Schools and hobby shops want a four-wheel climbing car kit that a child of about ten can build at a table and then use for experiments. The finished car is switched on, set down and runs straight ahead on its own. It needs no steering or remote control. It should drive across a dry indoor floor and climb over a block that looks too high for it. Children should be able to change the set-up of the car by hand and see which one climbs best.

Builders have a screwdriver and scissors, and nobody to solder or glue for them. The car will be leaned on, and it will be held back while its motor runs. It is powered by one AA cell, which schools already stock. We expect to sell 100,000 kits a year.

| Subject | Target or limit |
|---|---|
| Climb | square-edged block, 50 mm high |
| Supply | one IEC R6 (AA) cell, 1.5 V, up to 14.5 mm across and 50.5 mm long |
| Speed on the level, fresh cell | at least 0.1 m/s |
| Running time on the level | 4 hours per cell |
| Set-ups for climbing | at least 3, changed without tools |
| Press of a hand from above | 50 N, no damage |
| Wheels held with the motor on | 10 s, no damage |
| Length, width, height in any set-up | 300, 125, 150 mm |
| Mass with cell | 250 g |
| Building | screwdriver and scissors only |

# The design

**What a 50 mm block asks of a 250 g car**

The block decides most of this car. An ordinary wheel needs a radius of about the block's height, so I first try four 110 mm wheels. My mass estimate with 60 mm wheels is 225 g, of which each wheel and tyre is about 10 g. Even if their mass grows only with diameter, the large ones add 33 g, and 258 g is over the limit.

So I keep 60 mm wheels and let them step. Each wheel has three hexagonal sockets along one spoke, 0, 6 and 12 mm from its middle. In the outer socket the wheel swings round its axle and reaches up like a foot. Left and right are half a turn apart, and so are front and rear, so the car trots on diagonal pairs. The longest lever is 30.7 + 12 = 42.7 mm. With the whole weight on it, the torque is 2.2 N × 0.0427 m = 0.094 N m. I design for 0.1 N m at the wheels.

**A body that folds about its own drive shaft**

The set-ups should change the body too. I split it into two frames that meet at a raised ridge. A hinge at deck level looks simplest, but the drive shaft then lies 26 mm below it. Folding through 52° would move that shaft 2 × 26 × sin 26° = 23 mm relative to the rear frame, mostly along the drive to the rear axle. I put the hinge on the drive shaft itself, so both axles stay 91.5 mm from it at every angle.

A yoke rides on that shaft and carries a drilled sector to each side. A 3 mm pin locks each frame to one of three holes, 13° apart. With like holes the decks stand at 32, 58 or 84° to each other.

Both frames are one moulding, used twice. The rear one carries a switch seat and peg holes that it never uses.

**One motor, four wheels**

Two motors would add 17 g plus a second set of gears, which leaves almost nothing of the mass limit. One 130-size motor drives the middle shaft, and a ladder chain runs from there to each axle. At stall a chain pulls 0.17 N m / 11.7 mm = 14.5 N, which I don't trust a stretched round belt to carry without slipping. The loop has 32 links of 8 mm, 256 mm, against 2 × 91.5 + 9 × 8 = 255 mm round two nine-tooth sprockets. That leaves a millimetre or so of slack, and I fit no tensioner.

The motor has 0.79 ohm. Spring, leads and switch add 0.09, the fuse up to 0.1, and a fresh cell about 0.15, so it stalls at 1.5 / 1.13 = 1.33 A and gives about 2.0 mN m. A half-used cell, 1.25 V and 0.25 ohm, gives 1.44 mN m. With gears at 55 %, a climb on the half-used cell needs a ratio of at least 0.1 / (0.00144 × 0.55) = 126. On the level, at 0.35 A, the motor turns at about 6,100 rpm, and 0.1 m/s needs 31 rpm at the wheels, so the ratio must stay below about 200.

I take 36/8 × (38/12)³ = 142.9. That gives 0.156 N m on a fresh cell, 0.113 on a half-used one, and 43 rpm or 0.13 m/s on the level. For strength I leave the fuse's resistance out and count on 1.46 A and 0.17 N m at stall.

The motor lies along the front frame and drives a crown gear. The other wheels sit alternately on two shafts 12.5 mm apart, which keeps the box short. All gears are moulded acetal of module 0.5. At stall the last mesh carries 0.17 / 0.0095 = 18 N. Over a 5.8 mm face, with a form factor of 0.24, that is 18 / (5.8 × 0.5 × 0.24) = 26 MPa. A 2.5 mm face, as on the faster wheels, would see 60 MPa, too close to acetal's strength.

**Getting the belly over the edge**

Even at the steepest setting the motor pod's lower corner is only about 30 mm above the floor, so a 50 mm block will touch the belly. Two driven discs with rubber tyres on the ends of the middle shaft stand nearly 7 mm proud of the gear box and roll over the edge. The pod's underside lies within 0.2 mm of the gear box's, so there is no ledge to hook between them. Behind the box one screw tab reaches 18.4 mm from the shaft, about as far as the discs, and may scrape. If it catches in trials, the discs must be made larger, as the screw's head leaves under 0.5 mm to move it closer to the shaft.

Under one side wall each frame has five saw teeth, 3.6 mm deep. On the rear frame their steep faces stop the car from slipping back. On the front frame the same moulding faces the other way, and the steep faces meet the oncoming edge. That is the price of one frame, and it stays open: trials must show whether it costs climbs, and if so, an insert in the mould must leave the teeth off the front frame.

**Across the width**

From the middle outward come the frame wall at 26.5 mm, the chain from 30.1 to 39.7 mm, the wheel's sockets from 40.3 mm and the hub fins out to 56.5 mm. Three identical hexagonal shafts, 3 mm across flats and 98 mm long, carry the wheels, discs and sprockets. They are cropped from drawn C45 wire and nickel plated. The hexagon drives every hub without keys or set screws. It turns on its corners in flanged brass eyelets, with about 0.09 mm of play.

The hand's 50 N may rest on two diagonal wheels, 26 N each with the car's weight. On an overhang of 21 mm and a section modulus of 2.8 mm³ that is about 200 MPa, and drawn C45 yields well above it. The same press loads a lock pin with 25 N × 91 / 36 = 63 N, so I hold each pin in a fork, on both sides of the sector. Over the fork's span of 8.7 mm that bends the pin to 63 × 8.7 / 4 / 2.65 = 52 MPa, far below its steel's yield.

Wheel sockets are 2.96 mm across flats and hold by grip alone, an estimated 85 N to pull off. Tyres are natural rubber with a bore of 50.4 mm on a 52 mm seat, and turn with the rim by that 3 % stretch.

**How the pieces are made**

At 100,000 kits a year every plastic piece that I don't buy is injection moulded: ABS for structure and wheels, acetal for gears, polypropylene for the cell holder, whose clips must flex. Walls are mostly 1.6 to 2 mm with about 1° of draft. The wheel's tyre tabs alternate inside and outside round the rim, so that a plain two-part mould can form them. Lock pins, sleeve and rivets are cold headed. Motor, switch, contact tag with its fuse, chains, eyelets, screws, tubing and tie are bought.

**Wiring without solder**

Cell, switch and motor all sit on the front frame, so no lead crosses the hinge. Holder, switch and motor come with their leads attached. The builder twists three joints together, covers each with silicone tube and ties them between deck and motor pod. The switch is rated at 2 A, against 1.5 A stalled. If a tube slips, the cell's plus and minus joints can touch, and without a fuse a fresh cell would drive up to 1.5 / 0.15 = 10 A through thin leads, which can burn a child. So the tag under the plus rivet is in two halves, and a self-resetting chip fuse of 3.2 × 2.5 mm bridges them beside the cell's nub. The red lead is soldered to the outer half. The fuse holds 1.75 A, which carries the stall, and trips at 3.5 A; with its 0.1 ohm a fresh cell still drives 1.5 / 0.25 = 6 A into a short. An old cell may not trip it, but 3.5 A warms the leads by only some 25 K. Trials must show that the fuse's solder stands a tug at the lead, and that the holder stands the heat of a tripped fuse.

**Building and service**

The near half of the gear case is held open side up while shafts, gears and motor drop in. The far half closes it with three screws. The hinge lugs slide on the middle shaft and the rear frame is screwed to them. The yoke halves swing in and are screwed together. The front frame, with switch and holder fitted, slides in from the front and is screwed to the case. Then come wiring, lock pins, axles, sprockets, chains, discs, wheels and the cell. The cell lifts out upward.

**Check against the brief**

- Climb, 50 mm: to be tested. Torque is 0.113 N m on a half-used cell, with the fuse in the circuit, against about 0.1.
- Supply: met. The trough is 15 mm wide, the clips close to a 14.6 mm bore, for a cell of at most 14.5 mm, and the spring takes up the length: the longest cell leaves it 53.8 - 50.5 = 3.3 mm.
- Speed: met by calculation, 0.13 m/s where at least 0.1 is asked.
- Running straight: to be tested. Both wheels of an axle turn together on one shaft, but how far the car drifts, above all with the wheels thrown, has to be measured.
- Running time: to be tested. It takes 0.35 A × 4 h = 1.4 Ah, and climbing shortens it.
- Set-ups: met, three holes for each frame and three sockets in each wheel. Pins come out by hand, and alone give the 3 set-ups needed, but moving a wheel takes a hard pull. If children can't manage those 85 N, the sockets must grip less.
- 50 N press: not met as it stands with the wheels thrown, the rest to be tested. Pin and shaft hold by calculation, but not yet the frame between its windows. With the wheels thrown, the press also twists the last gears with up to 2 × 26 N × 12 mm = 0.62 N m, over three times the stall, unless the gears turn back and let the car settle on all four wheels. If they don't, the teeth see 26 × 0.62 / 0.17 = 95 MPa, more than acetal bears. A slip clutch between the last gear and the middle shaft must let go above the stall but before the teeth suffer; its setting and the room it takes have to be worked out.
- Held wheels: to be tested. The clutch for the press won't slip at stall, so the gears take the full stall, and the motor warms. The fuse holds 1.75 A against 1.46 A at most, and must not trip.
- Length: met, 268 mm of 300, at the flattest setting with wheels thrown outward.
- Width: met, 113 mm of 125.
- Height: met, 129 mm of 150, at the steepest setting with the axles at their highest.
- Mass: 225 g by estimate, to be weighed.
- Building: no solder or glue. Whether a child can push on the motor pinion and the wheels is to be tested.

Other weak spots are chain slack, which will grow with wear, and the shaft corners, which will wear the eyelets. A wear test must come before release; if a chain jumps it needs a tensioner, and if the eyelets wear out the shafts need round journals.

The model that follows doesn't have the clutch. I won't release the car until it is in.

design.py (build123d, millimetres) builds the pieces and their assembly, and ends with product, the parts list, where each made piece names the folder of its shop programs. Its other words: bodies: what moves as one, the first standing still; joins: how the copies of a body hold; joints: a tree, each at 0 in the pose drawn; after: joints that move first; holds_by: the pair that keeps a setting, or hand, or load; lifted: off the floor for this move; stops: copies that meet at the end of a range; couples: gears, screws, belts and cables; followers: pushed along until they touch; rolls: how it runs on the floor; cables: drawn only; order: each copy with the way it comes from, and how far; show: about six seconds of the product at work; set: formed after fitting; comes_out: pulls right out; along: threaded on before the wire is fixed; wobbles: wheels off centre; in_place: wound, tied or threaded where it sits; limbs: a latch, tab or flap that bends as part of its piece; yearly: how many are made in a year; spec: the ratings, loads, sizes and flows of such a product; turn: leaves its place by turning; drives: what moves each axis. Part 1 of 2:

FILE: design.py
import functools
import math

from build123d import *


# ---- Stance. The end with the cell is the front, at -x; "near" is -y and "far" is +y.
TYRE_D, TYRE_CORD = 60, 4.8  # a tyre is drawn as moulded, not as it stands stretched on its rim
TYRE_STRETCH = 0.8  # a tyre is so much smaller in radius than its seat, and grips it by that stretch
THROWS = (0, 6, 12)  # a wheel's three sockets, from its middle
THROW, PHASE = THROWS[2], 11  # the socket in use, and how far the shafts stand turned from level throws
PIVOT_X, PIVOT_Z = 89.5, -19  # the output shaft, from a frame's axle: along its deck and square to it; a chain of 32 links has 1.6 mm of slack
LOCK_R, LUG_LEAN = 36, 15  # a lock pin's circle about the output shaft; a frame's lug leans so far toward its axle
LOCK_HOLES = (31, 44, 57)  # degrees from the yoke: the three chassis settings
FRONT_LOCK, REAR_LOCK = LOCK_HOLES[2], LOCK_HOLES[0]
DECK_TILT = (FRONT_LOCK + REAR_LOCK) / 2 - LUG_LEAN
YOKE_ANGLE = 90 + (REAR_LOCK - FRONT_LOCK) / 2
ARM = math.hypot(PIVOT_X, PIVOT_Z)
DROOP = DECK_TILT + math.degrees(math.atan2(PIVOT_Z, PIVOT_X))
AXLE_X, AXLE_H = ARM * math.cos(math.radians(DROOP)), TYRE_D / 2 + THROW * math.sin(math.radians(PHASE))
PIVOT_H = AXLE_H + ARM * math.sin(math.radians(DROOP))

# ---- Common sizes
SIDES = (-1, 1)
DRAFT, SEAT_DRAFT, BLEND = 1, 0.6, 0.5
LEAN, SEAT_LEAN = (math.tan(math.radians(angle)) for angle in (DRAFT, SEAT_DRAFT))
LEAD_IN, LAND = 0.3, 2.9  # a deep bore is drafted, down to a straight land that grips or guides
HEX_AF, HEX_LENGTH = 3, 98
HEX_GRIP, HEX_SLIP, HEX_POINT = 2.98, 3.06, 0.2  # a hub that grips and one that slides, across their flats; the corners of a cropped end, broken in the tumbler
SOCKET_AF, SOCKET_DRAFT = 2.96, 0.5  # a wheel's or a disc's socket, across the flats of its land; its draft is tight on the shaft for another 2.3 mm
HEX_CORNERS = HEX_AF / math.cos(math.radians(30))
EYELET_BORE, EYELET_D, EYELET_LENGTH, EYELET_FLANGE_D, EYELET_FLANGE = 3.55, 4, 3.5, 5.5, 0.25  # the bore is 3.5 +0.1
EYELET_SEAT = 3.96  # a light push fit: an eyelet is captive between its flange and the next hub
SCREW_PILOT, SCREW_CLEAR, SCREW_HEAD_ROOM, BOSS_D = 2.4, 3.2, 6.2, 6  # pilot and clearance for 3 mm tapping screws

# ---- Frame: the origin is the middle of its axle, x runs along the deck toward the ridge
NOSE_X, TAIL_X, FRAME_HALF, DECK_Z, SILL_Z, FRAME_WALL = -13.5, 87, 26.5, 7, -4, 2
UNDER_Z, FLOOR_Z, INNER_HALF = DECK_Z - FRAME_WALL, SILL_Z + FRAME_WALL, FRAME_HALF - FRAME_WALL
CHIN_X, CHIN_Z = -10.5, 1
BUMPER_X, BUMPER_WALL, BUMPER_Z = -12.2, 1.6, 5.5
RAMP_FOOT_X, RAMP_TOP_X, RAMP_SKIN = 9.5, 15.8, 1.2
GUSSET_PITCH, GUSSET_T = 12.5, 1.3
GUSSET = [(-11, FLOOR_Z), (-11, 3), (-9, 0.4), (-6.5, -1.1), (-3, FLOOR_Z)]
AXLE_BOSS_D, AXLE_BOSS_Y, EYELET_FACE_Y, SPOT_FACE_D = 7.5, 22.9, 26.3, 6
BOSS_WINDOW_W, BOSS_WINDOW_Y = 7.8, 18.5  # the core reaches through here, under an axle boss
WINDOW_Y, WINDOW_R = 24.1, 1.5
SIDE_WINDOW = [(6.5, WINDOW_Y), (6.5, 20), (10, 19.5), (15.5, 13), (28, 13), (35.5, 20.5), (35.5, WINDOW_Y)]
DECK_WINDOW = [(56, WINDOW_Y), (56, 12.5), (71.3, 17), (71.3, WINDOW_Y)]
RAMP_WINDOW = [(3.5, 12.5), (7.5, 12.5), (12.5, 5.5)]  # the far half of a window on the centre line
STRUT_WINDOW = [(26, 5), (29.5, 5), (37.5, 13), (40.7, 13)]
SECTOR_WINDOW = [(51.5, 3), (72, 9.3)]
SWITCH_X, SWITCH_HOLES, SWITCH_SEAT, SWITCH_SEAT_Z = 22.5, 19, (11, 28), 6.3  # a slide switch's 19 mm hole pitch
SWITCH_WELL, SWITCH_BOSS_D, SWITCH_BOSS_H, SWITCH_PILOT = (9.4, 14.3), 4.6, 8.6, 1.8
POST_X, POST_Y, POST_TOP_Z, POST_CHAMFER, POST_FLOOR = 80.3, 19.3, 12.7, 1, 2
POST_WELL, POST_WELL_DEPTH, POST_PAD = (9.4, 9.4), 1.6, 1
LUG_X = PIVOT_X - LOCK_R * math.sin(math.radians(LUG_LEAN))
LUG_Z = PIVOT_Z + LOCK_R * math.cos(math.radians(LUG_LEAN))
LUG_R, LUG_FOOT, LUG_T, LUG_Y = 4.4, 11, 3.2, -4.35  # two lugs fork round the sector
LUG_HOLE = 3.06  # a hexagon, across the two flats that bear the load
LATCH_Y, LATCH_W, LATCH_T, LATCH_TOP, LATCH_GAP = 9.5, 4, 1.5, 1.8, 0.1  # a spring finger behind the fork, which a light push on the pin's tip releases
LATCH_CREST = 0.4  # the flat on the finger's ridge, which lies unstrained in the pin's groove
BRACE_W, BRACE_TOE_Y, BRACE_Z, BRACE_CHEEK, BRACE_ROOF_Y, BRACE_ROOF_Z = 9, -14.5, 12.7, 1.4, -8, 10
TAIL_NOTCH = (2.6, 4, 2.8)
CROSS_RIB_X, FRAME_RIB_T, POST_RIB_T = 73.1, 1.4, 2.4  # ribs under the deck lead the lug's load to walls and posts; the gear case's ears bear on those through the posts
CLAW_X, CLAW_PITCH, CLAWS = 22.5, 5, 5  # saw teeth that catch on an edge under the belly; their backs slide over it
CLAW_ROOT, CLAW_H, CLAW_TIP, CLAW_FRONT, CLAW_BACK = 1.8, 5.4, 0.9, 10, 39
DECK_DIMPLES, DECK_DIMPLE_D, DECK_DIMPLE = ((31.6, 11), (31.6, -11), (37.8, -17.8)), 1.6, 0.3

# ---- Cell holder, for one IEC R6 (AA) cell
HOLDER_X, HOLDER_L, HOLDER_W, HOLDER_H, HOLDER_R = 46.3, 58, 17.6, 15, 6
HOLDER_END, HOLDER_WALL, HOLDER_FLOOR, HOLDER_SIDE_H = 1.6, 1.3, 1.1, 6
CELL_D, CELL_L, CELL_NUB_D, CELL_NUB = 14.3, 50.3, 5.1, 1.2
CELL_Z = HOLDER_FLOOR + CELL_D / 2
CLIP_FOOT_L, CLIP_TOP_L, CLIP_H, CLIP_WINDOW = 21, 17, 11.4, 3
PEG_HOLE, PEG_PITCH = 2, 15.4
PEG_BOSS_D, PEG_GRIP = 4.6, 6  # bosses under the outer holes make their pegs long enough to spring
PEG_D, PEG_STEM_D, PEG_BARB, PEG_POINT_D, PEG_POINT, PEG_PLAY = 1.9, 1.4, 0.4, 0.9, 1.6, 0.2  # the middle peg locates, the outer two snap at 2.5 % strain
DISH_D, DISH_DEPTH, LEAD_X, LEAD_Z = 8.6, 0.6, -5.3, 3.1
LEAD_SLOT, LEAD_ANGLE = (4.4, 2.2), 35  # a lead leaves aslant, without a kink
RIVET_D, RIVET_BORE, RIVET_ROLL_D, RIVET_ROLL, RIVET_HOLE = 3, 2, 4.3, 0.4, 3.2
RIVET_HEAD_D, RIVET_HEAD = 4.4, 0.5  # one head clamps the spring's eye, the other the contact tag
SPRING_D, SPRING_WIRE, SPRING_FREE, SPRING_COILS = 5.6, 0.5, 6.5, 2.5  # 3.5 to 6 N on cells of 49.2 to 50.5 mm
CONTACT_D, CONTACT_T, CONTACT_EYE, CONTACT_ANGLE = 5.8, SPRING_WIRE, 3.1, 240
EYE_LAND, LEAD_LAND, LAND_GAP = ((0, 5.6), (-0.1, 1.3)), ((1.4, 5.6), (-3.4, -1.7)), 0.5  # the plus tag's two halves: one with the eye, one for the red lead
FUSE, FUSE_AT = (2.5, 3.2, 0.8), (4.7, -0.9)  # a chip fuse bridges them, clear of the cell's nub on its way in
RIVET_GRIP = HOLDER_END - DISH_DEPTH + CONTACT_T
RIVET_Y = HOLDER_L / 2 - HOLDER_END
SPRING_FITTED = 2 * RIVET_Y - CONTACT_T - RIVET_HEAD - CELL_L

# ---- Slide switch
SWITCH_PLATE, SWITCH_BODY, SWITCH_PLATE_HOLE = (10, 25, 0.5), (8, 14, 6), 2.4
KNOB = (4.6, 4.5, 6.5)
KNOB_TRAVEL, KNOB_SLIDER, KNOB_PLAY = 3.5, (6.4, 8, 2), 0.1
TAG, TAG_PITCH = (1.8, 0.5, 3.5), 4.5

# ---- Leads, in the front frame's coordinates
WIRE_D, BEND_R = 1.2, 3.9
TUBE_D, TUBE_BORE, TUBE_L = 2.5, 1.5, 8  # the kit's silicone tube, cut in three
TUBE_X, TUBE_Z = 40, 1.3  # the three joints lie side by side, between deck and motor pod
TIE_W, TIE_T, TIE_HEAD, TIE_SQUEEZE = 2.5, 0.8, (3.4, 4, 3.6), 0.15

# ---- Gears: 8 to 36, then three times 12 to 38
MODULE, PRESSURE_ANGLE, BACKLASH, ROOT_FLARE = 0.5, 20, 0.1, 0.1
SHIFT, FULL_SHIFT = 0.4, 0.5  # small gears are shifted out and their mates in; more where the motor's shaft or the sleeve runs close under the teeth
TOOTH_FORM = {8: (0.9, 1.3), 12: (0.9, 1.25), 38: (1.1, 1.15)}  # addendum and dedendum in modules, by the number of teeth
MOTOR_TEETH, CROWN_TEETH, SMALL_TEETH, LARGE_TEETH = 8, 36, 12, 38
GEAR_CENTRES = MODULE * (SMALL_TEETH + LARGE_TEETH) / 2
STAGE, CROWN_STAGE = LARGE_TEETH / SMALL_TEETH, CROWN_TEETH / MOTOR_TEETH
GEAR_FACE, GEAR_GAP, IDLER_BORE, GEAR_HUB_D = 2.5, 0.5, 3.15, 6
CROWN_IN_R, CROWN_OUT_R, CROWN_TIP_Y, CROWN_ROOT_Y, CROWN_PLATE = 8.7, 9.9, 1.75, 2.85, 1.6
CROWN_BACKLASH = 0.15  # the crown may lie 0.1 too deep or too shallow, and still runs free with a tooth always in contact
GATE_R, GATE_WELL_D, GATE_WELL = 5.2, 2, 0.4  # each wheel's gate is sunk in its back
FIRST_Y = 0.3
SECOND_Y = FIRST_Y + GEAR_FACE + GEAR_GAP
CROWN_NECK = CROWN_ROOT_Y + FIRST_Y - GEAR_GAP
FINAL_Y = SECOND_Y + GEAR_FACE + GEAR_GAP
FINAL_FACE, FINAL_WEB, FINAL_RIM_R = 5.8, 2, 6.8  # 26 MPa at a tooth's root when the motor stalls
STACK_HALF, STACK_PLAY, THRUST_PLAY = 12.1, 0.2, 0.05
SECOND_L = STACK_HALF - SECOND_Y
SLEEVE_D, SLEEVE_BORE, SLEEVE_FLANGE_D, SLEEVE_FLANGE, SLEEVE_PLAY = 4.1, 3.52, 5.4, 0.5, 0.2  # it slips over the hexagon's corners, as an eyelet does
FIRST_BORE = 4.25
SLEEVE_Y = FIRST_Y - SLEEVE_PLAY
SLEEVE_L = FINAL_Y - SLEEVE_Y
PIN_SHAFT_D, PIN_SHAFT_L, GEAR_SPACER_L = 3, 28, 6.5
SPACER_Y = CROWN_ROOT_Y + CROWN_PLATE + THRUST_PLAY + GEAR_SPACER_L  # the crown's back bears on the spacer, and that on the near half's boss
HUB_STACK_HALF = 12.6  # bush, sleeve and final gear butt on each other, and fill the case but for their end play
BUSH_L, BUSH_HEAD_L, BUSH_NECK_D = HUB_STACK_HALF + SLEEVE_Y - SLEEVE_FLANGE, 7, 4.7  # the neck passes the crown's rim
PINION_BORE, PINION_GRIP, PINION_FLOOR = 1.96, 5.5, 0.9  # 2 % tight on the plain shaft, which stops on its floor
PINION_L = PINION_GRIP + PINION_FLOOR

# ---- Motor, size 130
MOTOR_D, MOTOR_FLATS, MOTOR_L, MOTOR_NOSE_D, MOTOR_NOSE, MOTOR_TAIL_D, MOTOR_TAIL = 20, 15, 25, 6, 1.6, 10, 2
MOTOR_SHAFT_D, MOTOR_SHAFT_L, MOTOR_PLAY = 2, 9.5, 0.1
MOTOR_TAG_BACK, MOTOR_TAG_PITCH, MOTOR_TAG_TOP = 23, 4.6, 12.4  # both tags stand on top of the end cap
ARMATURE_D, ARMATURE_L = 12.5, 15
MOTOR_X = -29.6  # its front face, from the output shaft

# ---- Gear case and hinge lugs: the origin is on the output shaft, y is up from the deck's plane, z runs outward
SEAT_Y, EAR_T = SILL_Z - PIVOT_Z, 2
CASE_R, CASE_TOP_Y, CASE_FRONT_X, CASE_WALL = 12, 14.5, MOTOR_X + MOTOR_PLAY, 1.6
CASE_SHOULDER_X, CASE_SHOULDER_ANGLE = 4, 35
CASE_HALF, CASE_NARROW_HALF, FLARE_FROM_X, FLARE_TO_X = 16.3, 15.1, -11.5, -6
EAR_FROM_X, EAR_TO_X, EAR_IN_Z, EAR_OUT_Z = -15, 2, 12, 23
POD_X, POD_HALF_H, POD_HALF, POD_CHAMFER = -56.6, 11.8, 9.3, 3.5  # its underside runs on into the gear box's, with no step for an edge to catch
HOOD_X, HOOD_HALF, LEAD_NOTCH = -42.5, 5.6, 1.1  # a hood covers the motor's tags, and a notch in its back pinches both leads
CASE_SCREWS = ((-25, 10), (-25, -7.5), (10.8, -10.8))
CASE_SEAT, TOWER_D, SPIGOT_D, SPIGOT_H, SPIGOT_PLAY = 2.5, 8.6, 4.6, 1, 0.2
CASE_TAB_H = 10.5
PEEP_X, PEEP_L, PEEP_HALF = -12, 12, 9  # an opening over the gears, under the deck just behind its windows
PIN_BOSS_D, PIN_SEAT = 5.2, 2.92  # the round shaft stands without play between the flats of a hexagonal seat
HINGE_IN_Z, HINGE_PLATE_Z, HINGE_OUT_Z, HINGE_EYE_R, HINGE_BOSS_D = 16.8, 22.4, 23.9, 4.5, 6.6
HINGE_FOOT, HINGE_FOOT_Z, HINGE_TONGUE = (-15, TAIL_X - PIVOT_X), 15.5, 3  # the foot bears on post and tail wall, the tongue stands inside that wall
HINGE_RIB_T, HINGE_RIB_Z = 2, 17.2  # a rib from foot to eye, clear of the screwdriver, takes blows from the side

# ---- Yoke half: the origin is on the output shaft, the leg lies along x, z runs outward
YOKE_HALF, LEG_T, LEG_W = 26.9, 2.6, 7.4
LEG_EYE_R, LEG_BORE = 4.3, 3.7
BAR_IN_R, BAR_OUT_R, BAR_CHAMFER, RIDGE_R, RIDGE_T = 25.9, 29.2, 1.5, 37.5, 2.2
SECTOR_IN_R, SECTOR_OUT_R, SECTOR_END, SECTOR_HALF, SECTOR_RIM = 32, 41, 68, 2.5, 1.5
SECTOR_WEB, SECTOR_BACK, LAP_ANGLE, LAP_PLAY = 1.6, 0.6, 24.5, 0.4  # the two halves lap each other
LOCK_HOLE, LOCK_BOSS_D, YOKE_SCREW_ANGLE, YOKE_SCREW_R, YOKE_RING_D, YOKE_BOSS_H = 3.1, 6, 16, 34.5, 8.2, 6.5
LOCK_HEAD_D, LOCK_HEAD = 5.4, 1.5
LOCK_PIN_D, LOCK_PIN_L = 3, 20
LOCK_GROOVE_D, LOCK_GROOVE_W = 2.4, 1.2
LOCK_GROOVE_AT = LATCH_Y - LUG_Y + LUG_T / 2

# ---- Wheel: z runs outward from its outer face
WHEEL_Y, WHEEL_PLATE, RIM_W, RIM_WALL, SPOKES, SPOKE_W = 51, 2, 6.9, 1.8, 6, 7.5
RIM_R = TYRE_D / 2 - TYRE_CORD + TYRE_STRETCH
WHEEL_WINDOW_IN, WHEEL_WINDOW_OUT, WHEEL_WINDOW_R = 13, 22.7, 1.2
TAB_R, TAB_T, OUTER_TAB_W, INNER_TAB_W = 27.7, 1.2, 6.5, 14
RIB_T, RIB_Z, RIB_GUSSET = 1.6, -4.5, 1.5
SOCKET_D, SOCKET_END_Z = 6.3, -10.7
SOCKET_FLOOR_Z, SOCKET_WEB = HEX_LENGTH / 2 - WHEEL_Y, 3.4  # the shaft's end stops on the floor
DIMPLE_R, DIMPLE_D, DIMPLE_DEPTH = 22.2, 1.3, 0.4
FINS, FIN_T, FIN_FOOT_R, FIN_TOP_R, FIN_H = 3, 1.3, 8.7, 3.5, 5.5
NAVE_R, NAVE_WALL, NAVE_H, ARC_R, ARC_W, ARC_H, ARC_SPAN = 5.2, 1.2, 3, 9, 1, 0.8, 72

# ---- Belly disc: z runs outward from its face
DISC_Y, DISC_R, DISC_EDGE_R, DISC_FLANGE, DISC_WALL, DISC_W = 53.5, 16.3, 2.4, 3.2, 1.7, 8
DISC_TYRE_D, DISC_CORD, DISC_LIP_R, DISC_LIP = 36.6, 3.8, 16.1, 1.2
DISC_STRETCH = 0.5  # its tyre is moulded so much smaller in radius than the groove
DISC_SEAT_R = DISC_TYRE_D / 2 - DISC_CORD + DISC_STRETCH
DISC_HOLE_D, DISC_ROW, DISC_CROSS, DISC_ROW_ANGLE = 2.8, (5.3, 12.3), 9.3, 23
SEAM_W, SEAM_DEPTH, SEAM_KINK = 0.4, 0.2, (1.6, 0.9)

# ---- Sprockets and ladder chain
CHAIN_PITCH, SPROCKET_TEETH, CHAIN_Y = 8, 9, 34.9
PITCH_R = CHAIN_PITCH / 2 / math.sin(math.pi / SPROCKET_TEETH)
HUB_FROM_Y, HUB_TO_Y, HUB_D = 27.1, 40.2, 6.6
TOOTH_D, TOOTH_CENTRE_R, TOOTH_W, SPROCKET_ROOT_R = 5.2, 11, 4.8, 10.4
SPROCKET_DISH_R, SPROCKET_WEB, TOOTH_CORE_D = 8.2, 2, 2.4
LINK_R, LINK_PLATE, LINK_IN, LINK_PLAY, LINK_CRANK = 2.1, 1, 2.6, 0.2, (3, 5.2)
LINK_BAR_D, LINK_PIN_D = 2.4, 1.7
LINK_EYE_D, LINK_EYE_X, LINK_RAMP = 1.9, 7.92, 30  # the eye's play lies behind the pin, so a taut chain keeps its pitch; the pin's sloped end spreads the plates, at 3 % strain


def polar(r, degrees):
    return (r * math.cos(math.radians(degrees)), r * math.sin(math.radians(degrees)))


def both_sides(half):
    """An outline that is symmetric about x, from its far half."""
    return [*half, *((x, -y) for x, y in reversed(half))]


def outline(points, radius=0):
    """A polygon in plan, with its corners rounded."""
    turn = sum(a[0] * b[1] - b[0] * a[1] for a, b in zip(points, [*points[1:], points[0]]))
    with BuildSketch() as shape:
        Polygon(*(points if turn > 0 else points[::-1]), align=None)
        if radius:
            fillet(shape.vertices(), radius)
    return shape.sketch


def box_outline(x, y):
    """A rectangle in plan, between the limits given for x and y."""
    return outline([(x[0], y[0]), (x[1], y[0]), (x[1], y[1]), (x[0], y[1])])


def sector(inner, outer, start, end):
    with BuildSketch() as shape:
        with BuildLine():
            arcs = [CenterArc((0, 0), r, start, end - start) for r in (inner, outer)]
            Line(arcs[0] @ 0, arcs[1] @ 0)
            Line(arcs[0] @ 1, arcs[1] @ 1)
        make_face()
    return shape.sketch


def blade(side, thick, root, y=0):
    """A side outline (x, z) carried across y: so thick at the height root, and drafted away from there."""
    heights = [z for _, z in side]
    tip = max(heights, key=lambda z: abs(z - root))
    way = math.copysign(1, tip - root)
    start, end = (min(heights) - 1, max(heights) + 1)[:: int(way)]
    half = [thick / 2 - (z - root) * way * LEAN for z in (start, end)]
    with BuildPart() as web:
        with BuildSketch(Plane.XZ.offset(-y)):
            add(outline(side))
        extrude(amount=thick, both=True)
        with BuildSketch(Plane.YZ):
            add(outline([(y - half[0], start), (y + half[0], start), (y + half[1], end), (y - half[1], end)]))
        extrude(amount=max(abs(x) for x, _ in side) + 1, both=True, mode=Mode.INTERSECT)
    return web.part


def drafted(shape, start, end, angle=DRAFT):
    """A plan outline carried from the height start to the height end, narrowing by the draft."""
    way = math.copysign(1, end - start)
    with BuildPart() as prism:
        with BuildSketch(Plane.XY.offset(start)):
            add(shape)
        extrude(amount=abs(end - start), dir=(0, 0, way))
        draft(prism.faces().filter_by(Plane.XY, reverse=True), Plane((0, 0, start), z_dir=(0, 0, way)), angle)
    return prism.part


def post(d, start, end):
    """A round boss, d across at the height start, drafted toward the height end."""
    radii = (d / 2, d / 2 - abs(end - start) * LEAN)
    with BuildPart() as boss:
        with Locations((0, 0, (start + end) / 2)):
            Cone(*(radii if end > start else radii[::-1]), abs(end - start))
    return boss.part


def pocket(d, mouth, floor):
    """A round, drafted hollow that is blended into its floor."""
    with BuildPart() as hollow:
        add(post(d, mouth, floor))
        fillet(hollow.edges().group_by(Axis.Z)[-1 if floor > mouth else 0], BLEND)
    return hollow.part


def section(across, kind):
    """A hole's outline: round, or a hexagon so wide across its flats."""
    with BuildSketch() as shape:
        if kind == "round":
            Circle(across / 2)
        else:
            RegularPolygon(across / 2, 6, major_radius=False)
    return shape.sketch


def bore(d, mouth, end, land=None, kind="round", lead_in=LEAD_IN, angle=SEAT_DRAFT):
    """A hole from the height mouth to the height end, with a lead-in. With a land, only that much at its end is straight."""
    way = math.copysign(1, end - mouth)
    neck = mouth if land is None else end - way * land
    wide = d + 2 * abs(neck - mouth) * math.tan(math.radians(angle))
    radii = (wide / 2 + lead_in * (1 if kind == "round" else 1.4), d / 2 - 0.1)
    with BuildPart() as hole:
        if neck != mouth:
            add(drafted(section(wide, kind), mouth, neck, angle))
        if neck != end:
            extrude(Pos(0, 0, neck) * section(d, kind), amount=abs(end - neck), dir=(0, 0, way))
        depth = radii[0] - radii[1]
        with Locations((0, 0, mouth + way * depth / 2)):
            Cone(*(radii if way > 0 else radii[::-1]), depth)
    return hole.part


def socket(mouth, end):
    """A seat that stays where it is pushed on a hexagonal shaft. Its flats grip 5 mm of the shaft and nothing is crushed: about 85 N to pull off.
    A stall puts 23 MPa on that length, and less as the rest of the socket closes on the flats."""
    return bore(SOCKET_AF, mouth, end, LAND, "hexagon", angle=SOCKET_DRAFT)


def hub_bore(mouth, end, land=None):
    """The light push fit of a hub that is captive between its neighbours on a hexagonal shaft."""
    return bore(HEX_GRIP, mouth, end, land, "hexagon")


def pilot(d, mouth, end):
    """A drafted hole for a tapping screw, d across half-way down."""
    return bore(d - abs(end - mouth) * SEAT_LEAN, mouth, end, land=0)


# ================================================================ frame
def frame_underside():
    # The room under ramp and deck
    end = TAIL_X - FRAME_WALL
    with BuildPart() as room:
        add(blade([(RAMP_FOOT_X + RAMP_SKIN, SILL_Z), (end, SILL_Z), (end - (UNDER_Z - SILL_Z) * LEAN, UNDER_Z), (RAMP_TOP_X + RAMP_SKIN, UNDER_Z)], 2 * INNER_HALF + 0.2, SILL_Z))
        fillet(room.edges() - room.edges().group_by(Axis.Z)[0], BLEND)
    return room.part


def frame_openings():
    """What is opened from below: windows under the axle bosses, and the hollow of the lug's brace."""
    rooms = []
    for side in SIDES:
        near, far = side * BOSS_WINDOW_Y, side * (INNER_HALF + 0.1)
        rooms.append(drafted(outline([(-BOSS_WINDOW_W / 2, near), (BOSS_WINDOW_W / 2, near), (BOSS_WINDOW_W / 2, far), (-BOSS_WINDOW_W / 2, far)]), SILL_Z, 0))
    back, toe = LUG_Y - LUG_T / 2 - 0.1, BRACE_TOE_Y + BRACE_CHEEK
    side_view = [(back, UNDER_Z), (back - 0.1, BRACE_ROOF_Z), (BRACE_ROOF_Y, BRACE_ROOF_Z), (BRACE_ROOF_Y - 0.1, BRACE_Z), (toe + 0.2, BRACE_Z), (toe, UNDER_Z)]
    rooms.append(Pos(LUG_X, 0, 0) * Rot(0, 0, 90) * blade(side_view, BRACE_W - 2 * BRACE_CHEEK, UNDER_Z))
    return rooms


def frame_chin():
    with BuildPart() as chin:
        with BuildSketch(Plane.XZ):
            add(outline([(CHIN_X, SILL_Z), (2 * NOSE_X - CHIN_X, 2 * CHIN_Z - SILL_Z), (3 * NOSE_X - 2 * CHIN_X, SILL_Z)]))
        extrude(amount=2 * FRAME_HALF, both=True)
    return chin.part


def frame_lug():
    """The fork that carries a lock pin on both sides of the sector, braced under the pin's head."""
    with BuildPart() as lug:
        with BuildSketch(Plane.XZ):
            with Locations((LUG_X, LUG_Z)):
                Circle(LUG_R)
            add(outline([(LUG_X - LUG_FOOT / 2, DECK_Z), (LUG_X + LUG_FOOT / 2, DECK_Z), (LUG_X + LUG_R, LUG_Z), (LUG_X - LUG_R, LUG_Z)]))
        extrude(amount=2 * LUG_FOOT, both=True)
        add(blade([(0, DECK_Z), (TAIL_X, DECK_Z), (TAIL_X, LUG_Z + 2 * LUG_R), (0, LUG_Z + 2 * LUG_R)], LUG_T, DECK_Z, LUG_Y), mode=Mode.INTERSECT)
        mirror(about=Plane.XZ)
        with Locations(Pos(LUG_X, 0, 0) * Rot(0, 0, 90)):
            add(blade([(LUG_Y, DECK_Z), (LUG_Y, BRACE_Z), (LUG_Y - LUG_T / 2, BRACE_Z), (BRACE_TOE_Y, DECK_Z)], BRACE_W, DECK_Z))
    return lug.part


def frame_rib(start, end, thick=FRAME_RIB_T):
    return blade([(start, UNDER_Z), (start, SILL_Z), (end, SILL_Z), (end, UNDER_Z)], thick, UNDER_Z)


def lug_hole():
    """Along z, from the face under the pin's head through both lugs."""
    return Rot(0, 0, 30 + LUG_LEAN) * bore(LUG_HOLE, LUG_Y - LUG_T / 2, LUG_T / 2 - LUG_Y, kind="hexagon")


def frame_latch():
    """The finger that keeps a lock pin in: its ridge has a ramp to each side, and clicks into the pin's groove."""
    face, crest = -LOCK_PIN_D / 2 - LATCH_GAP, -LOCK_GROOVE_D / 2
    plan = both_sides([(face - LATCH_T, LATCH_W / 2), (face, LATCH_W / 2), (face, LATCH_CREST / 2 + crest - face), (crest, LATCH_CREST / 2)])
    with BuildSketch() as foot:
        add(outline(plan))
        offset(amount=(LUG_Z - DECK_Z) * SEAT_LEAN, kind=Kind.INTERSECTION)
    return Pos(LUG_X, LATCH_Y, 0) * drafted(foot.sketch, DECK_Z, LUG_Z + LATCH_TOP, SEAT_DRAFT)


def frame_claws():
    """A row of saw teeth on a low strip, under the wall that has no chain beside it."""
    front, back = (math.tan(math.radians(angle)) for angle in (CLAW_FRONT, CLAW_BACK))
    side_view = []
    for k in range(CLAWS):
        x = CLAW_X + k * CLAW_PITCH
        ahead, behind = (CLAW_H - (0 if k == end else CLAW_ROOT) for end in (0, CLAWS - 1))
        side_view += [(x - CLAW_TIP / 2 - ahead * front, ahead), (x - CLAW_TIP / 2, 0), (x + CLAW_TIP / 2, 0), (x + CLAW_TIP / 2 + behind * back, behind)]
    return blade([(x, SILL_Z - CLAW_H + z) for x, z in side_view], FRAME_WALL - 0.1, SILL_Z, -(FRAME_HALF + INNER_HALF + 0.1) / 2)


def make_frame():
    with BuildPart() as frame:
        add(drafted(outline(both_sides([(NOSE_X, FRAME_HALF), (TAIL_X, FRAME_HALF)])), SILL_Z, DECK_Z))
        fillet(frame.edges() - frame.edges().group_by(Axis.Z)[0], BLEND)
        add(frame_underside(), mode=Mode.SUBTRACT)
        # The open nose: bumper, floor and ramp between the side walls
        back = BUMPER_X + BUMPER_WALL
        nose = [(NOSE_X - 1, DECK_Z), (NOSE_X - 1, SILL_Z), (BUMPER_X - 0.2, SILL_Z), (BUMPER_X, BUMPER_Z), (back, BUMPER_Z), (back + 0.15, FLOOR_Z + 2), (back + 1.4, FLOOR_Z), (RAMP_FOOT_X, FLOOR_Z), (RAMP_TOP_X, DECK_Z)]
        add(blade(nose, 2 * INNER_HALF, DECK_Z), mode=Mode.SUBTRACT)
        for k in (-1, 0, 1):
            add(blade(GUSSET, GUSSET_T, FLOOR_Z, k * GUSSET_PITCH))
        add(frame_chin(), mode=Mode.SUBTRACT)
        # Windows
        for window in (SIDE_WINDOW, DECK_WINDOW):
            for side in SIDES:
                add(drafted(outline([(x, side * y) for x, y in window], WINDOW_R), DECK_Z, SILL_Z - 1), mode=Mode.SUBTRACT)
        for window in (RAMP_WINDOW, STRUT_WINDOW, SECTOR_WINDOW):
            add(drafted(outline(both_sides(window), WINDOW_R), DECK_Z, SILL_Z - 1), mode=Mode.SUBTRACT)
        # Switch seat
        with BuildSketch(Plane.XY.offset(DECK_Z)):
            with Locations((SWITCH_X, 0)):
                Rectangle(*SWITCH_SEAT)
        extrude(amount=SWITCH_SEAT_Z - DECK_Z, mode=Mode.SUBTRACT)
        with BuildSketch(Plane.XY.offset(DECK_Z)):
            with Locations((SWITCH_X, 0)):
                Rectangle(*SWITCH_WELL)
        extrude(amount=-FRAME_WALL, mode=Mode.SUBTRACT)
        with Locations((SWITCH_X, 0, 0)), GridLocations(0, SWITCH_HOLES, 1, 2):
            add(post(SWITCH_BOSS_D, UNDER_Z, UNDER_Z - SWITCH_BOSS_H))
            add(pilot(SWITCH_PILOT, SWITCH_SEAT_Z, UNDER_Z - SWITCH_BOSS_H), mode=Mode.SUBTRACT)
        # Screw posts, each in a shallow well
        with Locations((POST_X, 0, 0)), GridLocations(0, 2 * POST_Y, 1, 2):
            with Locations((0, 0, UNDER_Z - POST_PAD / 2)):
                Box(POST_WELL[0] + 2 * POST_PAD, POST_WELL[1] + 2 * POST_PAD, POST_PAD)
            with Locations((0, 0, DECK_Z)):
                Box(*POST_WELL, 2 * POST_WELL_DEPTH, mode=Mode.SUBTRACT)
            add(post(BOSS_D + 0.2, DECK_Z - POST_WELL_DEPTH, POST_TOP_Z))
            add(post(BOSS_D + 0.2, UNDER_Z - POST_PAD, SILL_Z))
        chamfer(frame.edges().group_by(Axis.Z)[-1], POST_CHAMFER)
        # A cross rib, and four ribs from it to the tail wall: two beside the middle, two through the posts
        with Locations(Pos(CROSS_RIB_X, 0, 0) * Rot(0, 0, 90)):
            add(frame_rib(-INNER_HALF - 0.5, INNER_HALF + 0.5))
        for y, thick in ((LUG_Y, FRAME_RIB_T), (POST_Y, POST_RIB_T)):
            with Locations((0, y, 0), (0, -y, 0)):
                add(frame_rib(CROSS_RIB_X, TAIL_X - FRAME_WALL / 2, thick))
        with Locations((POST_X, 0, 0)), GridLocations(0, 2 * POST_Y, 1, 2):
            add(pilot(SCREW_PILOT, SILL_Z, POST_TOP_Z - POST_FLOOR), mode=Mode.SUBTRACT)
        # Lock fork with its hollow brace, and the pin's latch
        add(frame_lug())
        add(frame_latch())
        # The nick in the tail, dimples in the deck, and peg holes for the cell holder
        with Locations((TAIL_X, 0, DECK_Z)):
            Box(2 * TAIL_NOTCH[0], TAIL_NOTCH[1], 2 * TAIL_NOTCH[2], mode=Mode.SUBTRACT)
        with Locations(*DECK_DIMPLES):
            add(post(DECK_DIMPLE_D, DECK_Z, DECK_Z - DECK_DIMPLE), mode=Mode.SUBTRACT)
        with Locations((HOLDER_X, 0, 0)):
            with GridLocations(0, 2 * PEG_PITCH, 1, 2):
                add(post(PEG_BOSS_D, UNDER_Z, DECK_Z - PEG_GRIP))
            with GridLocations(0, PEG_PITCH, 1, 3):
                add(bore(PEG_HOLE, DECK_Z, DECK_Z - PEG_GRIP), mode=Mode.SUBTRACT)
        for room in frame_openings():
            add(room, mode=Mode.SUBTRACT)
        with Locations(Pos(LUG_X, 0, LUG_Z) * Rot(-90, 0, 0)):
            add(lug_hole(), mode=Mode.SUBTRACT)
        # Axle bosses, spot-faced for the eyelets
        for side in SIDES:
            with Locations(Rot(-90 * side, 0, 0)):
                with Locations((0, 0, AXLE_BOSS_Y)):
                    Cylinder(AXLE_BOSS_D / 2, INNER_HALF + 0.5 - AXLE_BOSS_Y, align=(Align.CENTER, Align.CENTER, Align.MIN))
                with Locations((0, 0, EYELET_FACE_Y)):
                    Cylinder(SPOT_FACE_D / 2, 1, align=(Align.CENTER, Align.CENTER, Align.MIN), mode=Mode.SUBTRACT)
                add(bore(EYELET_SEAT, EYELET_FACE_Y, AXLE_BOSS_Y), mode=Mode.SUBTRACT)
        add(frame_claws())
    return frame.part


# ================================================================ gear case
def screw_ear(left, right, root, tip):
    """An ear that lies flat against a frame's screw post; its underside is drafted from root to tip."""
    under = SEAT_Y - EAR_T - (abs(POST_Y - root) - 1) * SEAT_LEAN
    with BuildPart() as ear:
        add(drafted(outline([(left, under), (right, under), (right, SEAT_Y + 1), (left, SEAT_Y + 1)]), root, tip, SEAT_DRAFT))
        split(bisect_by=Plane.XZ.offset(-SEAT_Y))
        with Locations(Pos(POST_X - PIVOT_X, 0, POST_Y) * Rot(-90, 0, 0)):
            add(bore(SCREW_CLEAR, SEAT_Y, 0), mode=Mode.SUBTRACT)
    return ear.part


@functools.cache
def case_body(inset=0):
    """The outside of one half's gear box; with an inset, the room in it."""
    shoulder = polar(CASE_R, CASE_SHOULDER_ANGLE)
    with BuildSketch() as side_view:
        with BuildLine():
            Polyline(shoulder, (CASE_SHOULDER_X, CASE_TOP_Y), (CASE_FRONT_X, CASE_TOP_Y), (CASE_FRONT_X, -CASE_R), (0, -CASE_R))
            RadiusArc((0, -CASE_R), shoulder, -CASE_R)
        make_face()
        fillet(side_view.vertices().filter_by(lambda v: v.Y > 0 or v.X < -1), CASE_WALL + 0.8)
        if inset:
            offset(amount=-inset)
    with BuildPart() as box:
        add(drafted(side_view.sketch, 0, CASE_HALF - inset))
        with BuildSketch(Plane.XZ):
            add(outline([(POD_X, CASE_NARROW_HALF - inset), (FLARE_FROM_X, CASE_NARROW_HALF - inset), (FLARE_TO_X, CASE_HALF - inset), (FLARE_TO_X, 2 * CASE_HALF), (POD_X, 2 * CASE_HALF)]))
        extrude(amount=2 * CASE_TOP_Y, both=True, mode=Mode.SUBTRACT)
        corners = box.edges().filter_by_position(Axis.Z, CASE_NARROW_HALF - inset - 0.1, CASE_HALF)
        fillet(corners - corners.filter_by(Axis.Y).filter_by_position(Axis.X, FLARE_FROM_X - 0.1, FLARE_TO_X + 0.1), BLEND if inset else 2 * BLEND)
    return box.part


def case_rooms():
    """What is hollow in one half: gear room, motor bed, seats of the motor's two bosses, the hood's room and notch, the window over the gears."""
    front, back = MOTOR_X + MOTOR_PLAY, MOTOR_X - MOTOR_L - MOTOR_PLAY
    deep = MOTOR_FLATS / 2 + MOTOR_PLAY / 2
    with BuildPart() as bed:
        Cylinder(MOTOR_D / 2 + MOTOR_PLAY / 2, -2 * POD_X, rotation=(0, 90, 0))
        add(blade([(back - deep * LEAN, 0), (front, 0), (front - MOTOR_PLAY, deep), (back, deep)], 2 * MOTOR_D, 0), mode=Mode.INTERSECT)
    with BuildPart() as seats:
        for x, d in ((MOTOR_X, MOTOR_NOSE_D), (back, MOTOR_TAIL_D)):
            with Locations((x, 0, 0)):
                Cylinder(d / 2 + MOTOR_PLAY / 2, 3 * CASE_WALL, rotation=(0, 90, 0))
        split(bisect_by=Plane.XY)
    hood = drafted(box_outline((back + 0.3, HOOD_X - CASE_WALL), (MOTOR_D / 2 - 2, CASE_TOP_Y - CASE_WALL + 0.2)), 0, HOOD_HALF - CASE_WALL)
    notch = drafted(box_outline((HOOD_X - 2 * CASE_WALL, HOOD_X + 0.5), (POD_HALF_H, POD_HALF_H + LEAD_NOTCH)), 0, WIRE_D + 0.1)
    peep = drafted(outline([(PEEP_X + dx * PEEP_L / 2, CASE_TOP_Y + dy) for dx, dy in ((-1, -2 * CASE_WALL), (1, -2 * CASE_WALL), (1, 0.4), (-1, 0.4))]), 0, PEEP_HALF)
    return [case_body(CASE_WALL), bed.part, *seats.solids(), hood, notch, peep]


@functools.cache
def case_shell(thrust):
    """What both halves share; the round shaft's boss ends thrust from the parting."""
    with BuildPart() as shell:
        add(drafted(outline(both_sides([(POD_X, POD_HALF_H), (CASE_FRONT_X + 1, POD_HALF_H)])), 0, POD_HALF))
        chamfer(shell.faces().sort_by(Axis.Z)[-1].edges().filter_by(Axis.X), POD_CHAMFER)
        add(drafted(box_outline((POD_X, HOOD_X), (0, CASE_TOP_Y)), 0, HOOD_HALF))
        add(case_body())
        add(screw_ear(EAR_FROM_X, EAR_TO_X, EAR_IN_Z, EAR_OUT_Z))
        for room in case_rooms():
            add(room, mode=Mode.SUBTRACT)
        # Seats of the output shaft's eyelet and of the round shaft
        add(post(BOSS_D + 1, CASE_HALF - 1, CASE_HALF - EYELET_LENGTH))
        add(bore(EYELET_SEAT, CASE_HALF, 0), mode=Mode.SUBTRACT)
        with Locations((-GEAR_CENTRES, 0, 0)):
            add(post(PIN_BOSS_D, CASE_NARROW_HALF - 1, thrust))
            add(bore(PIN_SEAT, thrust, PIN_SHAFT_L / 2 + 0.1, kind="hexagon"), mode=Mode.SUBTRACT)
    return shell.part


def case_tab(height):
    """The screw tab behind the gear box."""
    x, y = CASE_SCREWS[2]
    with BuildSketch() as tab:
        with Locations((x, y)):
            Circle(BOSS_D / 2 + 0.1)
    with BuildPart() as part:
        add(drafted(tab.sketch, 0, height))
        with Locations(Rot(0, 0, math.degrees(math.atan2(y, x)))):
            add(blade([(CASE_R - 1, 0), (math.hypot(x, y), 0), (math.hypot(x, y), height), (CASE_R - 1, height)], BOSS_D - 2, 0))
    return part.part


def make_near_case():
    with BuildPart() as case:
        # The two front screw posts run out into their corners
        for x, y in CASE_SCREWS[:2]:
            with Locations((x - BOSS_D / 2, y + math.copysign(BOSS_D / 2, y), 0)):
                add(drafted(outline(both_sides([(-BOSS_D, BOSS_D), (BOSS_D, BOSS_D)]), BOSS_D / 2), CASE_NARROW_HALF - 1, 0))
        add(case_body(CASE_WALL / 2), mode=Mode.INTERSECT)
        add(case_shell(SPACER_Y))
        add(case_tab(CASE_TAB_H))
        with Locations(*CASE_SCREWS):
            add(post(SPIGOT_D, 0, -SPIGOT_H))
            add(pilot(SCREW_PILOT, -SPIGOT_H, CASE_NARROW_HALF), mode=Mode.SUBTRACT)
    return case.part


def case_counterbore():
    return post(SCREW_HEAD_ROOM + 0.1, CASE_NARROW_HALF, CASE_SEAT)


def make_far_case():
    with BuildPart() as case:
        with Locations(*CASE_SCREWS[:2]):
            add(post(TOWER_D, CASE_NARROW_HALF - 1, 0))
        add(case_body(CASE_WALL / 2), mode=Mode.INTERSECT)
        add(case_shell(STACK_HALF + STACK_PLAY))
        add(case_tab(CASE_SEAT))
        with Locations(*CASE_SCREWS[:2]):
            add(case_counterbore(), mode=Mode.SUBTRACT)
        with Locations(*CASE_SCREWS):
            Cylinder(SPIGOT_D / 2 + SPIGOT_PLAY / 2, 2 * (SPIGOT_H + SPIGOT_PLAY), mode=Mode.SUBTRACT)
            Cylinder(SCREW_CLEAR / 2, 2 * CASE_SEAT, mode=Mode.SUBTRACT)
        mirror(about=Plane.XY, mode=Mode.REPLACE)
    return case.part


# ================================================================ hinge and yoke
def hinge_lug():
    left, right = HINGE_FOOT
    wall = right - FRAME_WALL - BLEND
    with BuildPart() as lug:
        with BuildSketch(Plane.XY.offset(HINGE_PLATE_Z)):
            Circle(HINGE_EYE_R)
            add(outline([polar(HINGE_EYE_R, 215), polar(HINGE_EYE_R, 25), (right, SEAT_Y - EAR_T), (right, SEAT_Y), (wall, SEAT_Y), (wall, SEAT_Y + HINGE_TONGUE), (left, SEAT_Y + HINGE_TONGUE), (left, SEAT_Y - EAR_T)]))
        extrude(amount=HINGE_OUT_Z - HINGE_PLATE_Z)
        add(screw_ear(left, right, HINGE_PLATE_Z, HINGE_FOOT_Z))
        add(post(HINGE_BOSS_D, HINGE_PLATE_Z, HINGE_IN_Z))
        foot = SEAT_Y - EAR_T / 2
        add(drafted(outline([(-HINGE_RIB_T / 2, 0), (HINGE_RIB_T / 2, 0), (right - 0.4, foot), (right - 0.4 - HINGE_RIB_T, foot)]), HINGE_PLATE_Z, HINGE_RIB_Z))
        add(bore(EYELET_SEAT, HINGE_OUT_Z, HINGE_OUT_Z - LAND), mode=Mode.SUBTRACT)
        add(bore(EYELET_D + 0.1, HINGE_IN_Z, HINGE_OUT_Z - LAND, land=0), mode=Mode.SUBTRACT)
    return lug.part


def make_far_hinge_lug():
    return hinge_lug()


def make_near_hinge_lug():
    with BuildPart() as lug:
        add(hinge_lug())
        mirror(about=Plane.XY, mode=Mode.REPLACE)
    return lug.part


def make_yoke_half():
    inside, sag, web_r = YOKE_HALF - LEG_T, YOKE_HALF * LEAN, SECTOR_OUT_R - SECTOR_RIM
    with BuildPart() as yoke:
        # Sector: a web that laps the other half's, under a rim
        with BuildSketch():
            add(sector(SECTOR_IN_R, web_r - LAP_PLAY, -LAP_ANGLE, SECTOR_END))
            add(sector(SECTOR_IN_R, SECTOR_OUT_R, LAP_PLAY, SECTOR_END))
            add(outline(both_sides([(BAR_IN_R, LEG_W / 2), polar(SECTOR_IN_R, LAP_ANGLE), polar(LOCK_R, LAP_ANGLE / 2)])))
        extrude(amount=SECTOR_WEB)
        extrude(sector(SECTOR_IN_R, SECTOR_OUT_R, LAP_ANGLE + LAP_PLAY, SECTOR_END), amount=SECTOR_BACK, dir=(0, 0, -1))
        with BuildSketch():
            add(sector(web_r, SECTOR_OUT_R, LAP_PLAY, SECTOR_END))
            add(sector(SECTOR_IN_R, SECTOR_OUT_R, SECTOR_END - 2.5, SECTOR_END))
            with Locations(*(polar(LOCK_R, angle) for angle in LOCK_HOLES)):
                Circle(LOCK_BOSS_D / 2)
        extrude(amount=SECTOR_HALF, both=True)
        with Locations(*(Rot(0, 0, angle) * Pos(LOCK_R, 0) for angle in LOCK_HOLES)):
            add(bore(LOCK_HOLE, SECTOR_HALF, -SECTOR_HALF, kind="hexagon"), mode=Mode.SUBTRACT)
        # Leg, cross bar and ridge
        bar_in, bar_out = BAR_IN_R - sag, BAR_OUT_R - sag
        leg = [(0, inside), (bar_in - BAR_CHAMFER, inside), (bar_in, inside - BAR_CHAMFER), (BAR_IN_R, 0), (BAR_OUT_R, 0), (bar_out, YOKE_HALF - BAR_CHAMFER), (bar_out - BAR_CHAMFER, YOKE_HALF), (0, YOKE_HALF)]
        add(blade(leg, LEG_W, 0))
        add(blade([(BAR_OUT_R - 1, 0), (RIDGE_R, 0), (RIDGE_R, SECTOR_WEB), (bar_out - 0.5, inside)], RIDGE_T, 0))
        add(post(2 * LEG_EYE_R, inside, YOKE_HALF))
        add(bore(LEG_BORE, inside, YOKE_HALF), mode=Mode.SUBTRACT)
        # One screw goes through, the other half's screw goes in
        with Locations(polar(YOKE_SCREW_R, YOKE_SCREW_ANGLE)):
            Cylinder(YOKE_RING_D / 2, SECTOR_HALF, align=(Align.CENTER, Align.CENTER, Align.MIN))
            with Locations((0, 0, SECTOR_WEB)):
                Cylinder(SCREW_HEAD_ROOM / 2, SECTOR_HALF, align=(Align.CENTER, Align.CENTER, Align.MIN), mode=Mode.SUBTRACT)
            Cylinder(SCREW_CLEAR / 2, 2 * SECTOR_HALF, mode=Mode.SUBTRACT)
        with Locations(polar(YOKE_SCREW_R, -YOKE_SCREW_ANGLE)):
            add(post(BOSS_D, SECTOR_WEB, YOKE_BOSS_H))
            add(pilot(SCREW_PILOT, 0, YOKE_BOSS_H), mode=Mode.SUBTRACT)
    return yoke.part


def make_lock_pin():
    with BuildPart() as pin:
        Cylinder(LOCK_HEAD_D / 2, LOCK_HEAD, align=(Align.CENTER, Align.CENTER, Align.MIN))
        Cylinder(LOCK_PIN_D / 2, LOCK_PIN_L, align=(Align.CENTER, Align.CENTER, Align.MAX))
        chamfer(pin.edges().group_by(Axis.Z)[0] + pin.edges().group_by(Axis.Z)[-1], LEAD_IN + 0.1)
        with Locations((0, 0, -LOCK_GROOVE_AT - LOCK_GROOVE_W / 2)):
            add(tube(LOCK_HEAD_D, LOCK_GROOVE_D, LOCK_GROOVE_W), mode=Mode.SUBTRACT)
    return pin.part

# ================================================================ wheels, discs, sprockets, chain
def make_wheel():
    with BuildPart() as wheel:
        # The rim, which is drafted the other way under each outer tab
        with BuildSketch():
            with PolarLocations(RIM_R, SPOKES):
                Rectangle(2 * TYRE_CORD, OUTER_TAB_W)
        extrude(amount=-RIM_W)
        add(post(2 * RIM_R + 0.3, 0, -RIM_W), mode=Mode.INTERSECT)
        add(post(2 * RIM_R, -RIM_W, 0))
        add(pocket(2 * (RIM_R - RIM_WALL), -RIM_W, -WHEEL_PLATE), mode=Mode.SUBTRACT)
        # Windows between the spokes
        with BuildSketch(mode=Mode.PRIVATE) as window:
            half = math.radians(180 / SPOKES)
            add(outline(both_sides([(x, x * math.tan(half) - SPOKE_W / 2 / math.cos(half)) for x in (WHEEL_WINDOW_IN, RIM_R)])))
            Circle(WHEEL_WINDOW_OUT, mode=Mode.INTERSECT)
            fillet(window.vertices().filter_by(lambda v: abs(v.Y) > 1), WHEEL_WINDOW_R)
        with BuildSketch():
            with PolarLocations(0, SPOKES, 180 / SPOKES):
                add(window.sketch)
        extrude(amount=-WHEEL_PLATE, mode=Mode.SUBTRACT)
        # Tabs that keep the tyre, outside and inside by turns
        for z, width, start in ((-TAB_T, OUTER_TAB_W, 0), (-RIM_W, INNER_TAB_W, 180 / SPOKES)):
            with BuildSketch(Plane.XY.offset(z)):
                with PolarLocations(TAB_R, SPOKES, start):
                    Rectangle(2 * TYRE_CORD, width)
                Circle(TAB_R, mode=Mode.INTERSECT)
                Circle(RIM_R - 1, mode=Mode.SUBTRACT)
            extrude(amount=TAB_T)
        with PolarLocations(0, SPOKES):
            inside, buried = RIM_R - RIM_WALL, RIM_R - RIM_WALL / 2
            add(blade([(0, -WHEEL_PLATE), (0, RIB_Z), (inside - RIB_GUSSET, RIB_Z), (inside, RIB_Z - RIB_GUSSET), (buried, RIB_Z - RIB_GUSSET), (buried, -WHEEL_PLATE)], RIB_T, -WHEEL_PLATE))
        with PolarLocations(DIMPLE_R, SPOKES):
            Cylinder(DIMPLE_D / 2, 2 * DIMPLE_DEPTH, mode=Mode.SUBTRACT)
        # Three sockets along one spoke: central, half throw, full throw
        add(blade([(THROWS[0], -WHEEL_PLATE), (THROWS[0], SOCKET_END_Z), (THROWS[-1], SOCKET_END_Z), (THROWS[-1], -WHEEL_PLATE)], SOCKET_WEB, -WHEEL_PLATE))
        with Locations(*((throw, 0) for throw in THROWS)):
            add(post(SOCKET_D, -WHEEL_PLATE, SOCKET_END_Z))
        with Locations(*((throw, 0) for throw in THROWS)):
            add(socket(SOCKET_END_Z, SOCKET_FLOOR_Z), mode=Mode.SUBTRACT)
        # Hub cap: a ring, three fins and three low arcs
        with BuildSketch():
            Circle(NAVE_R)
            Circle(NAVE_R - NAVE_WALL, mode=Mode.SUBTRACT)
        extrude(amount=NAVE_H)
        with PolarLocations(0, FINS, 180):
            add(blade([(0, 0), (FIN_FOOT_R, 0), (FIN_FOOT_R - 0.1, 1), (FIN_TOP_R, FIN_H), (0, FIN_H)], FIN_T, 0))
        with BuildSketch():
            with PolarLocations(0, FINS):
                add(sector(ARC_R - ARC_W, ARC_R, -ARC_SPAN / 2, ARC_SPAN / 2))
        extrude(amount=ARC_H, dir=(0, 0, 1))
    return wheel.part


def make_tyre():
    with BuildPart() as tyre:
        Torus((TYRE_D - TYRE_CORD) / 2, TYRE_CORD / 2)
    return tyre.part


def make_disc_tyre():
    with BuildPart() as tyre:
        Torus((DISC_TYRE_D - DISC_CORD) / 2, DISC_CORD / 2)
    return tyre.part


def make_disc():
    inner, groove, hub_end = DISC_SEAT_R - DISC_WALL, DISC_LIP - DISC_W, HUB_TO_Y + 0.1 - DISC_Y
    with BuildPart() as disc:
        with BuildSketch(Plane.XZ) as half_section:
            add(outline([(0, 0), (DISC_R, 0), (DISC_R, -DISC_FLANGE), (DISC_SEAT_R, -DISC_FLANGE - 0.2), (DISC_SEAT_R, groove + 0.2), (DISC_LIP_R, groove), (DISC_LIP_R, -DISC_W), (inner + DISC_W * LEAN, -DISC_W), (inner, -DISC_WALL), (0, -DISC_WALL)]))
            fillet(half_section.vertices().group_by(Axis.Y)[-1].sort_by(Axis.X)[-1], DISC_EDGE_R)
            fillet(half_section.vertices().sort_by_distance((inner, -DISC_WALL, 0))[0], BLEND)
        revolve(axis=Axis.Z)
        add(post(HUB_D - 0.4, -DISC_WALL, hub_end))
        floor = WHEEL_Y + SOCKET_FLOOR_Z - DISC_Y
        add(socket(hub_end, floor), mode=Mode.SUBTRACT)
        add(post(HEX_AF - 1, floor, -DISC_WALL), mode=Mode.SUBTRACT)
        with BuildSketch(Plane.XY.rotated((0, 0, DISC_ROW_ANGLE))):
            with Locations(*((side * x, 0) for x in DISC_ROW for side in SIDES), (0, DISC_CROSS), (0, -DISC_CROSS)):
                Circle(DISC_HOLE_D / 2)
        extrude(amount=-DISC_WALL, mode=Mode.SUBTRACT)
        # The fine seam that runs from hole to hole, with a kink in the middle
        kx, ky = SEAM_KINK
        seam = [(-DISC_ROW[1], 0), (-DISC_ROW[0], 0), (-kx, ky), (kx, -ky), (DISC_ROW[0], 0), (DISC_ROW[1], 0)]
        with BuildSketch(Plane.XY.rotated((0, 0, DISC_ROW_ANGLE))):
            add(outline([*((x, y - SEAM_W / 2) for x, y in seam), *((x, y + SEAM_W / 2) for x, y in reversed(seam))]))
            Rectangle(SEAM_W, 2 * (DISC_R - DISC_EDGE_R))
        extrude(amount=-SEAM_DEPTH, mode=Mode.SUBTRACT)
    return disc.part


def make_sprocket():
    with BuildPart() as sprocket:
        with BuildSketch():
            Circle(SPROCKET_ROOT_R)
            with PolarLocations(TOOTH_CENTRE_R, SPROCKET_TEETH):
                Circle(TOOTH_D / 2)
        extrude(amount=TOOTH_W / 2, both=True)
        for side in SIDES:
            add(pocket(2 * SPROCKET_DISH_R, side * TOOTH_W / 2, side * SPROCKET_WEB / 2), mode=Mode.SUBTRACT)
            with PolarLocations(TOOTH_CENTRE_R, SPROCKET_TEETH):
                add(pocket(TOOTH_CORE_D, side * TOOTH_W / 2, side * SPROCKET_WEB / 2), mode=Mode.SUBTRACT)
        add(post(HUB_D, 0, HUB_TO_Y - CHAIN_Y))
        add(post(HUB_D, 0, HUB_FROM_Y - CHAIN_Y))
        for mouth in (HUB_FROM_Y, HUB_TO_Y):
            add(hub_bore(mouth - CHAIN_Y, 0, SPROCKET_WEB), mode=Mode.SUBTRACT)
    return sprocket.part


def make_axle_spacer():
    with BuildPart() as spacer:
        add(post(HUB_D + 0.2, 0, HUB_TO_Y - HUB_FROM_Y))
        add(hub_bore(0, HUB_TO_Y - HUB_FROM_Y, LAND), mode=Mode.SUBTRACT)
    return spacer.part


@functools.cache
def chain_link():
    """The bar lies on z; the cranked plates spring over the next link's pins, and their eyes turn on them."""
    step = LINK_PLATE + LINK_PLAY
    inner = [(-LINK_R, LINK_IN), (LINK_CRANK[0], LINK_IN), (LINK_CRANK[1], LINK_IN + step), (CHAIN_PITCH + LINK_R, LINK_IN + step)]
    ramp = [(-LINK_PIN_D / 2 + x, LINK_IN + step + x * math.tan(math.radians(LINK_RAMP))) for x in (-0.2, LINK_PIN_D + 0.2)]
    with BuildPart() as pins:
        Cylinder(LINK_PIN_D / 2, 2 * (LINK_IN + step + LINK_PLATE - LINK_PLAY))
        with BuildSketch(Plane.XZ):
            add(outline(both_sides(ramp)))
        extrude(amount=LINK_R, both=True, mode=Mode.INTERSECT)
    with BuildPart() as link:
        with BuildSketch(Plane.XZ):
            for side in SIDES:
                add(outline([*((x, side * z) for x, z in inner), *((x, side * (z + LINK_PLATE)) for x, z in reversed(inner))]))
        extrude(amount=LINK_R + 1, both=True)
        with BuildSketch():
            with Locations((CHAIN_PITCH / 2, 0)):
                SlotCenterToCenter(CHAIN_PITCH, 2 * LINK_R)
            with Locations((LINK_EYE_X, 0)):
                Circle(LINK_EYE_D / 2, mode=Mode.SUBTRACT)
        extrude(amount=CHAIN_PITCH, both=True, mode=Mode.INTERSECT)
        Cylinder(LINK_BAR_D / 2, 2 * LINK_IN)
        add(pins.part)
    return link.part


def chain_places(turn):
    """Where the links lie, with the axle's sprocket at the origin and the output's at ARM along x."""
    tooth = 360 / SPROCKET_TEETH
    wraps = []
    for x, first_gap, start in ((0, tooth / 2 - DROOP - turn, 90), (ARM, -DROOP - turn, -90)):
        first = start - tooth / 2 + (first_gap - start + tooth / 2) % tooth
        angles = [first + k * tooth for k in range(SPROCKET_TEETH) if first + k * tooth < start + 180 + tooth / 2]
        wraps.append([Vector(x, 0) + Vector(*polar(PITCH_R, a)) for a in angles])
    pins = []
    for wrap, onward in zip(wraps, wraps[::-1]):
        run = onward[0] - wrap[-1]
        count = round(run.length / CHAIN_PITCH)
        pins += wrap + [wrap[-1] + run * k / count for k in range(1, count)]
    return [Pos(a) * Rot(0, 0, math.degrees(math.atan2(b.Y - a.Y, b.X - a.X))) for a, b in zip(pins, pins[1:] + pins[:1])]


def make_chain(turn):
    """A ladder chain of separate links, on sprockets that stand turned so far."""
    with BuildPart() as chain:
        with Locations(*chain_places(turn)):
            add(chain_link())
    return chain.part


# ================================================================ gears and shafts
def involute(angle):
    return math.tan(angle) - angle
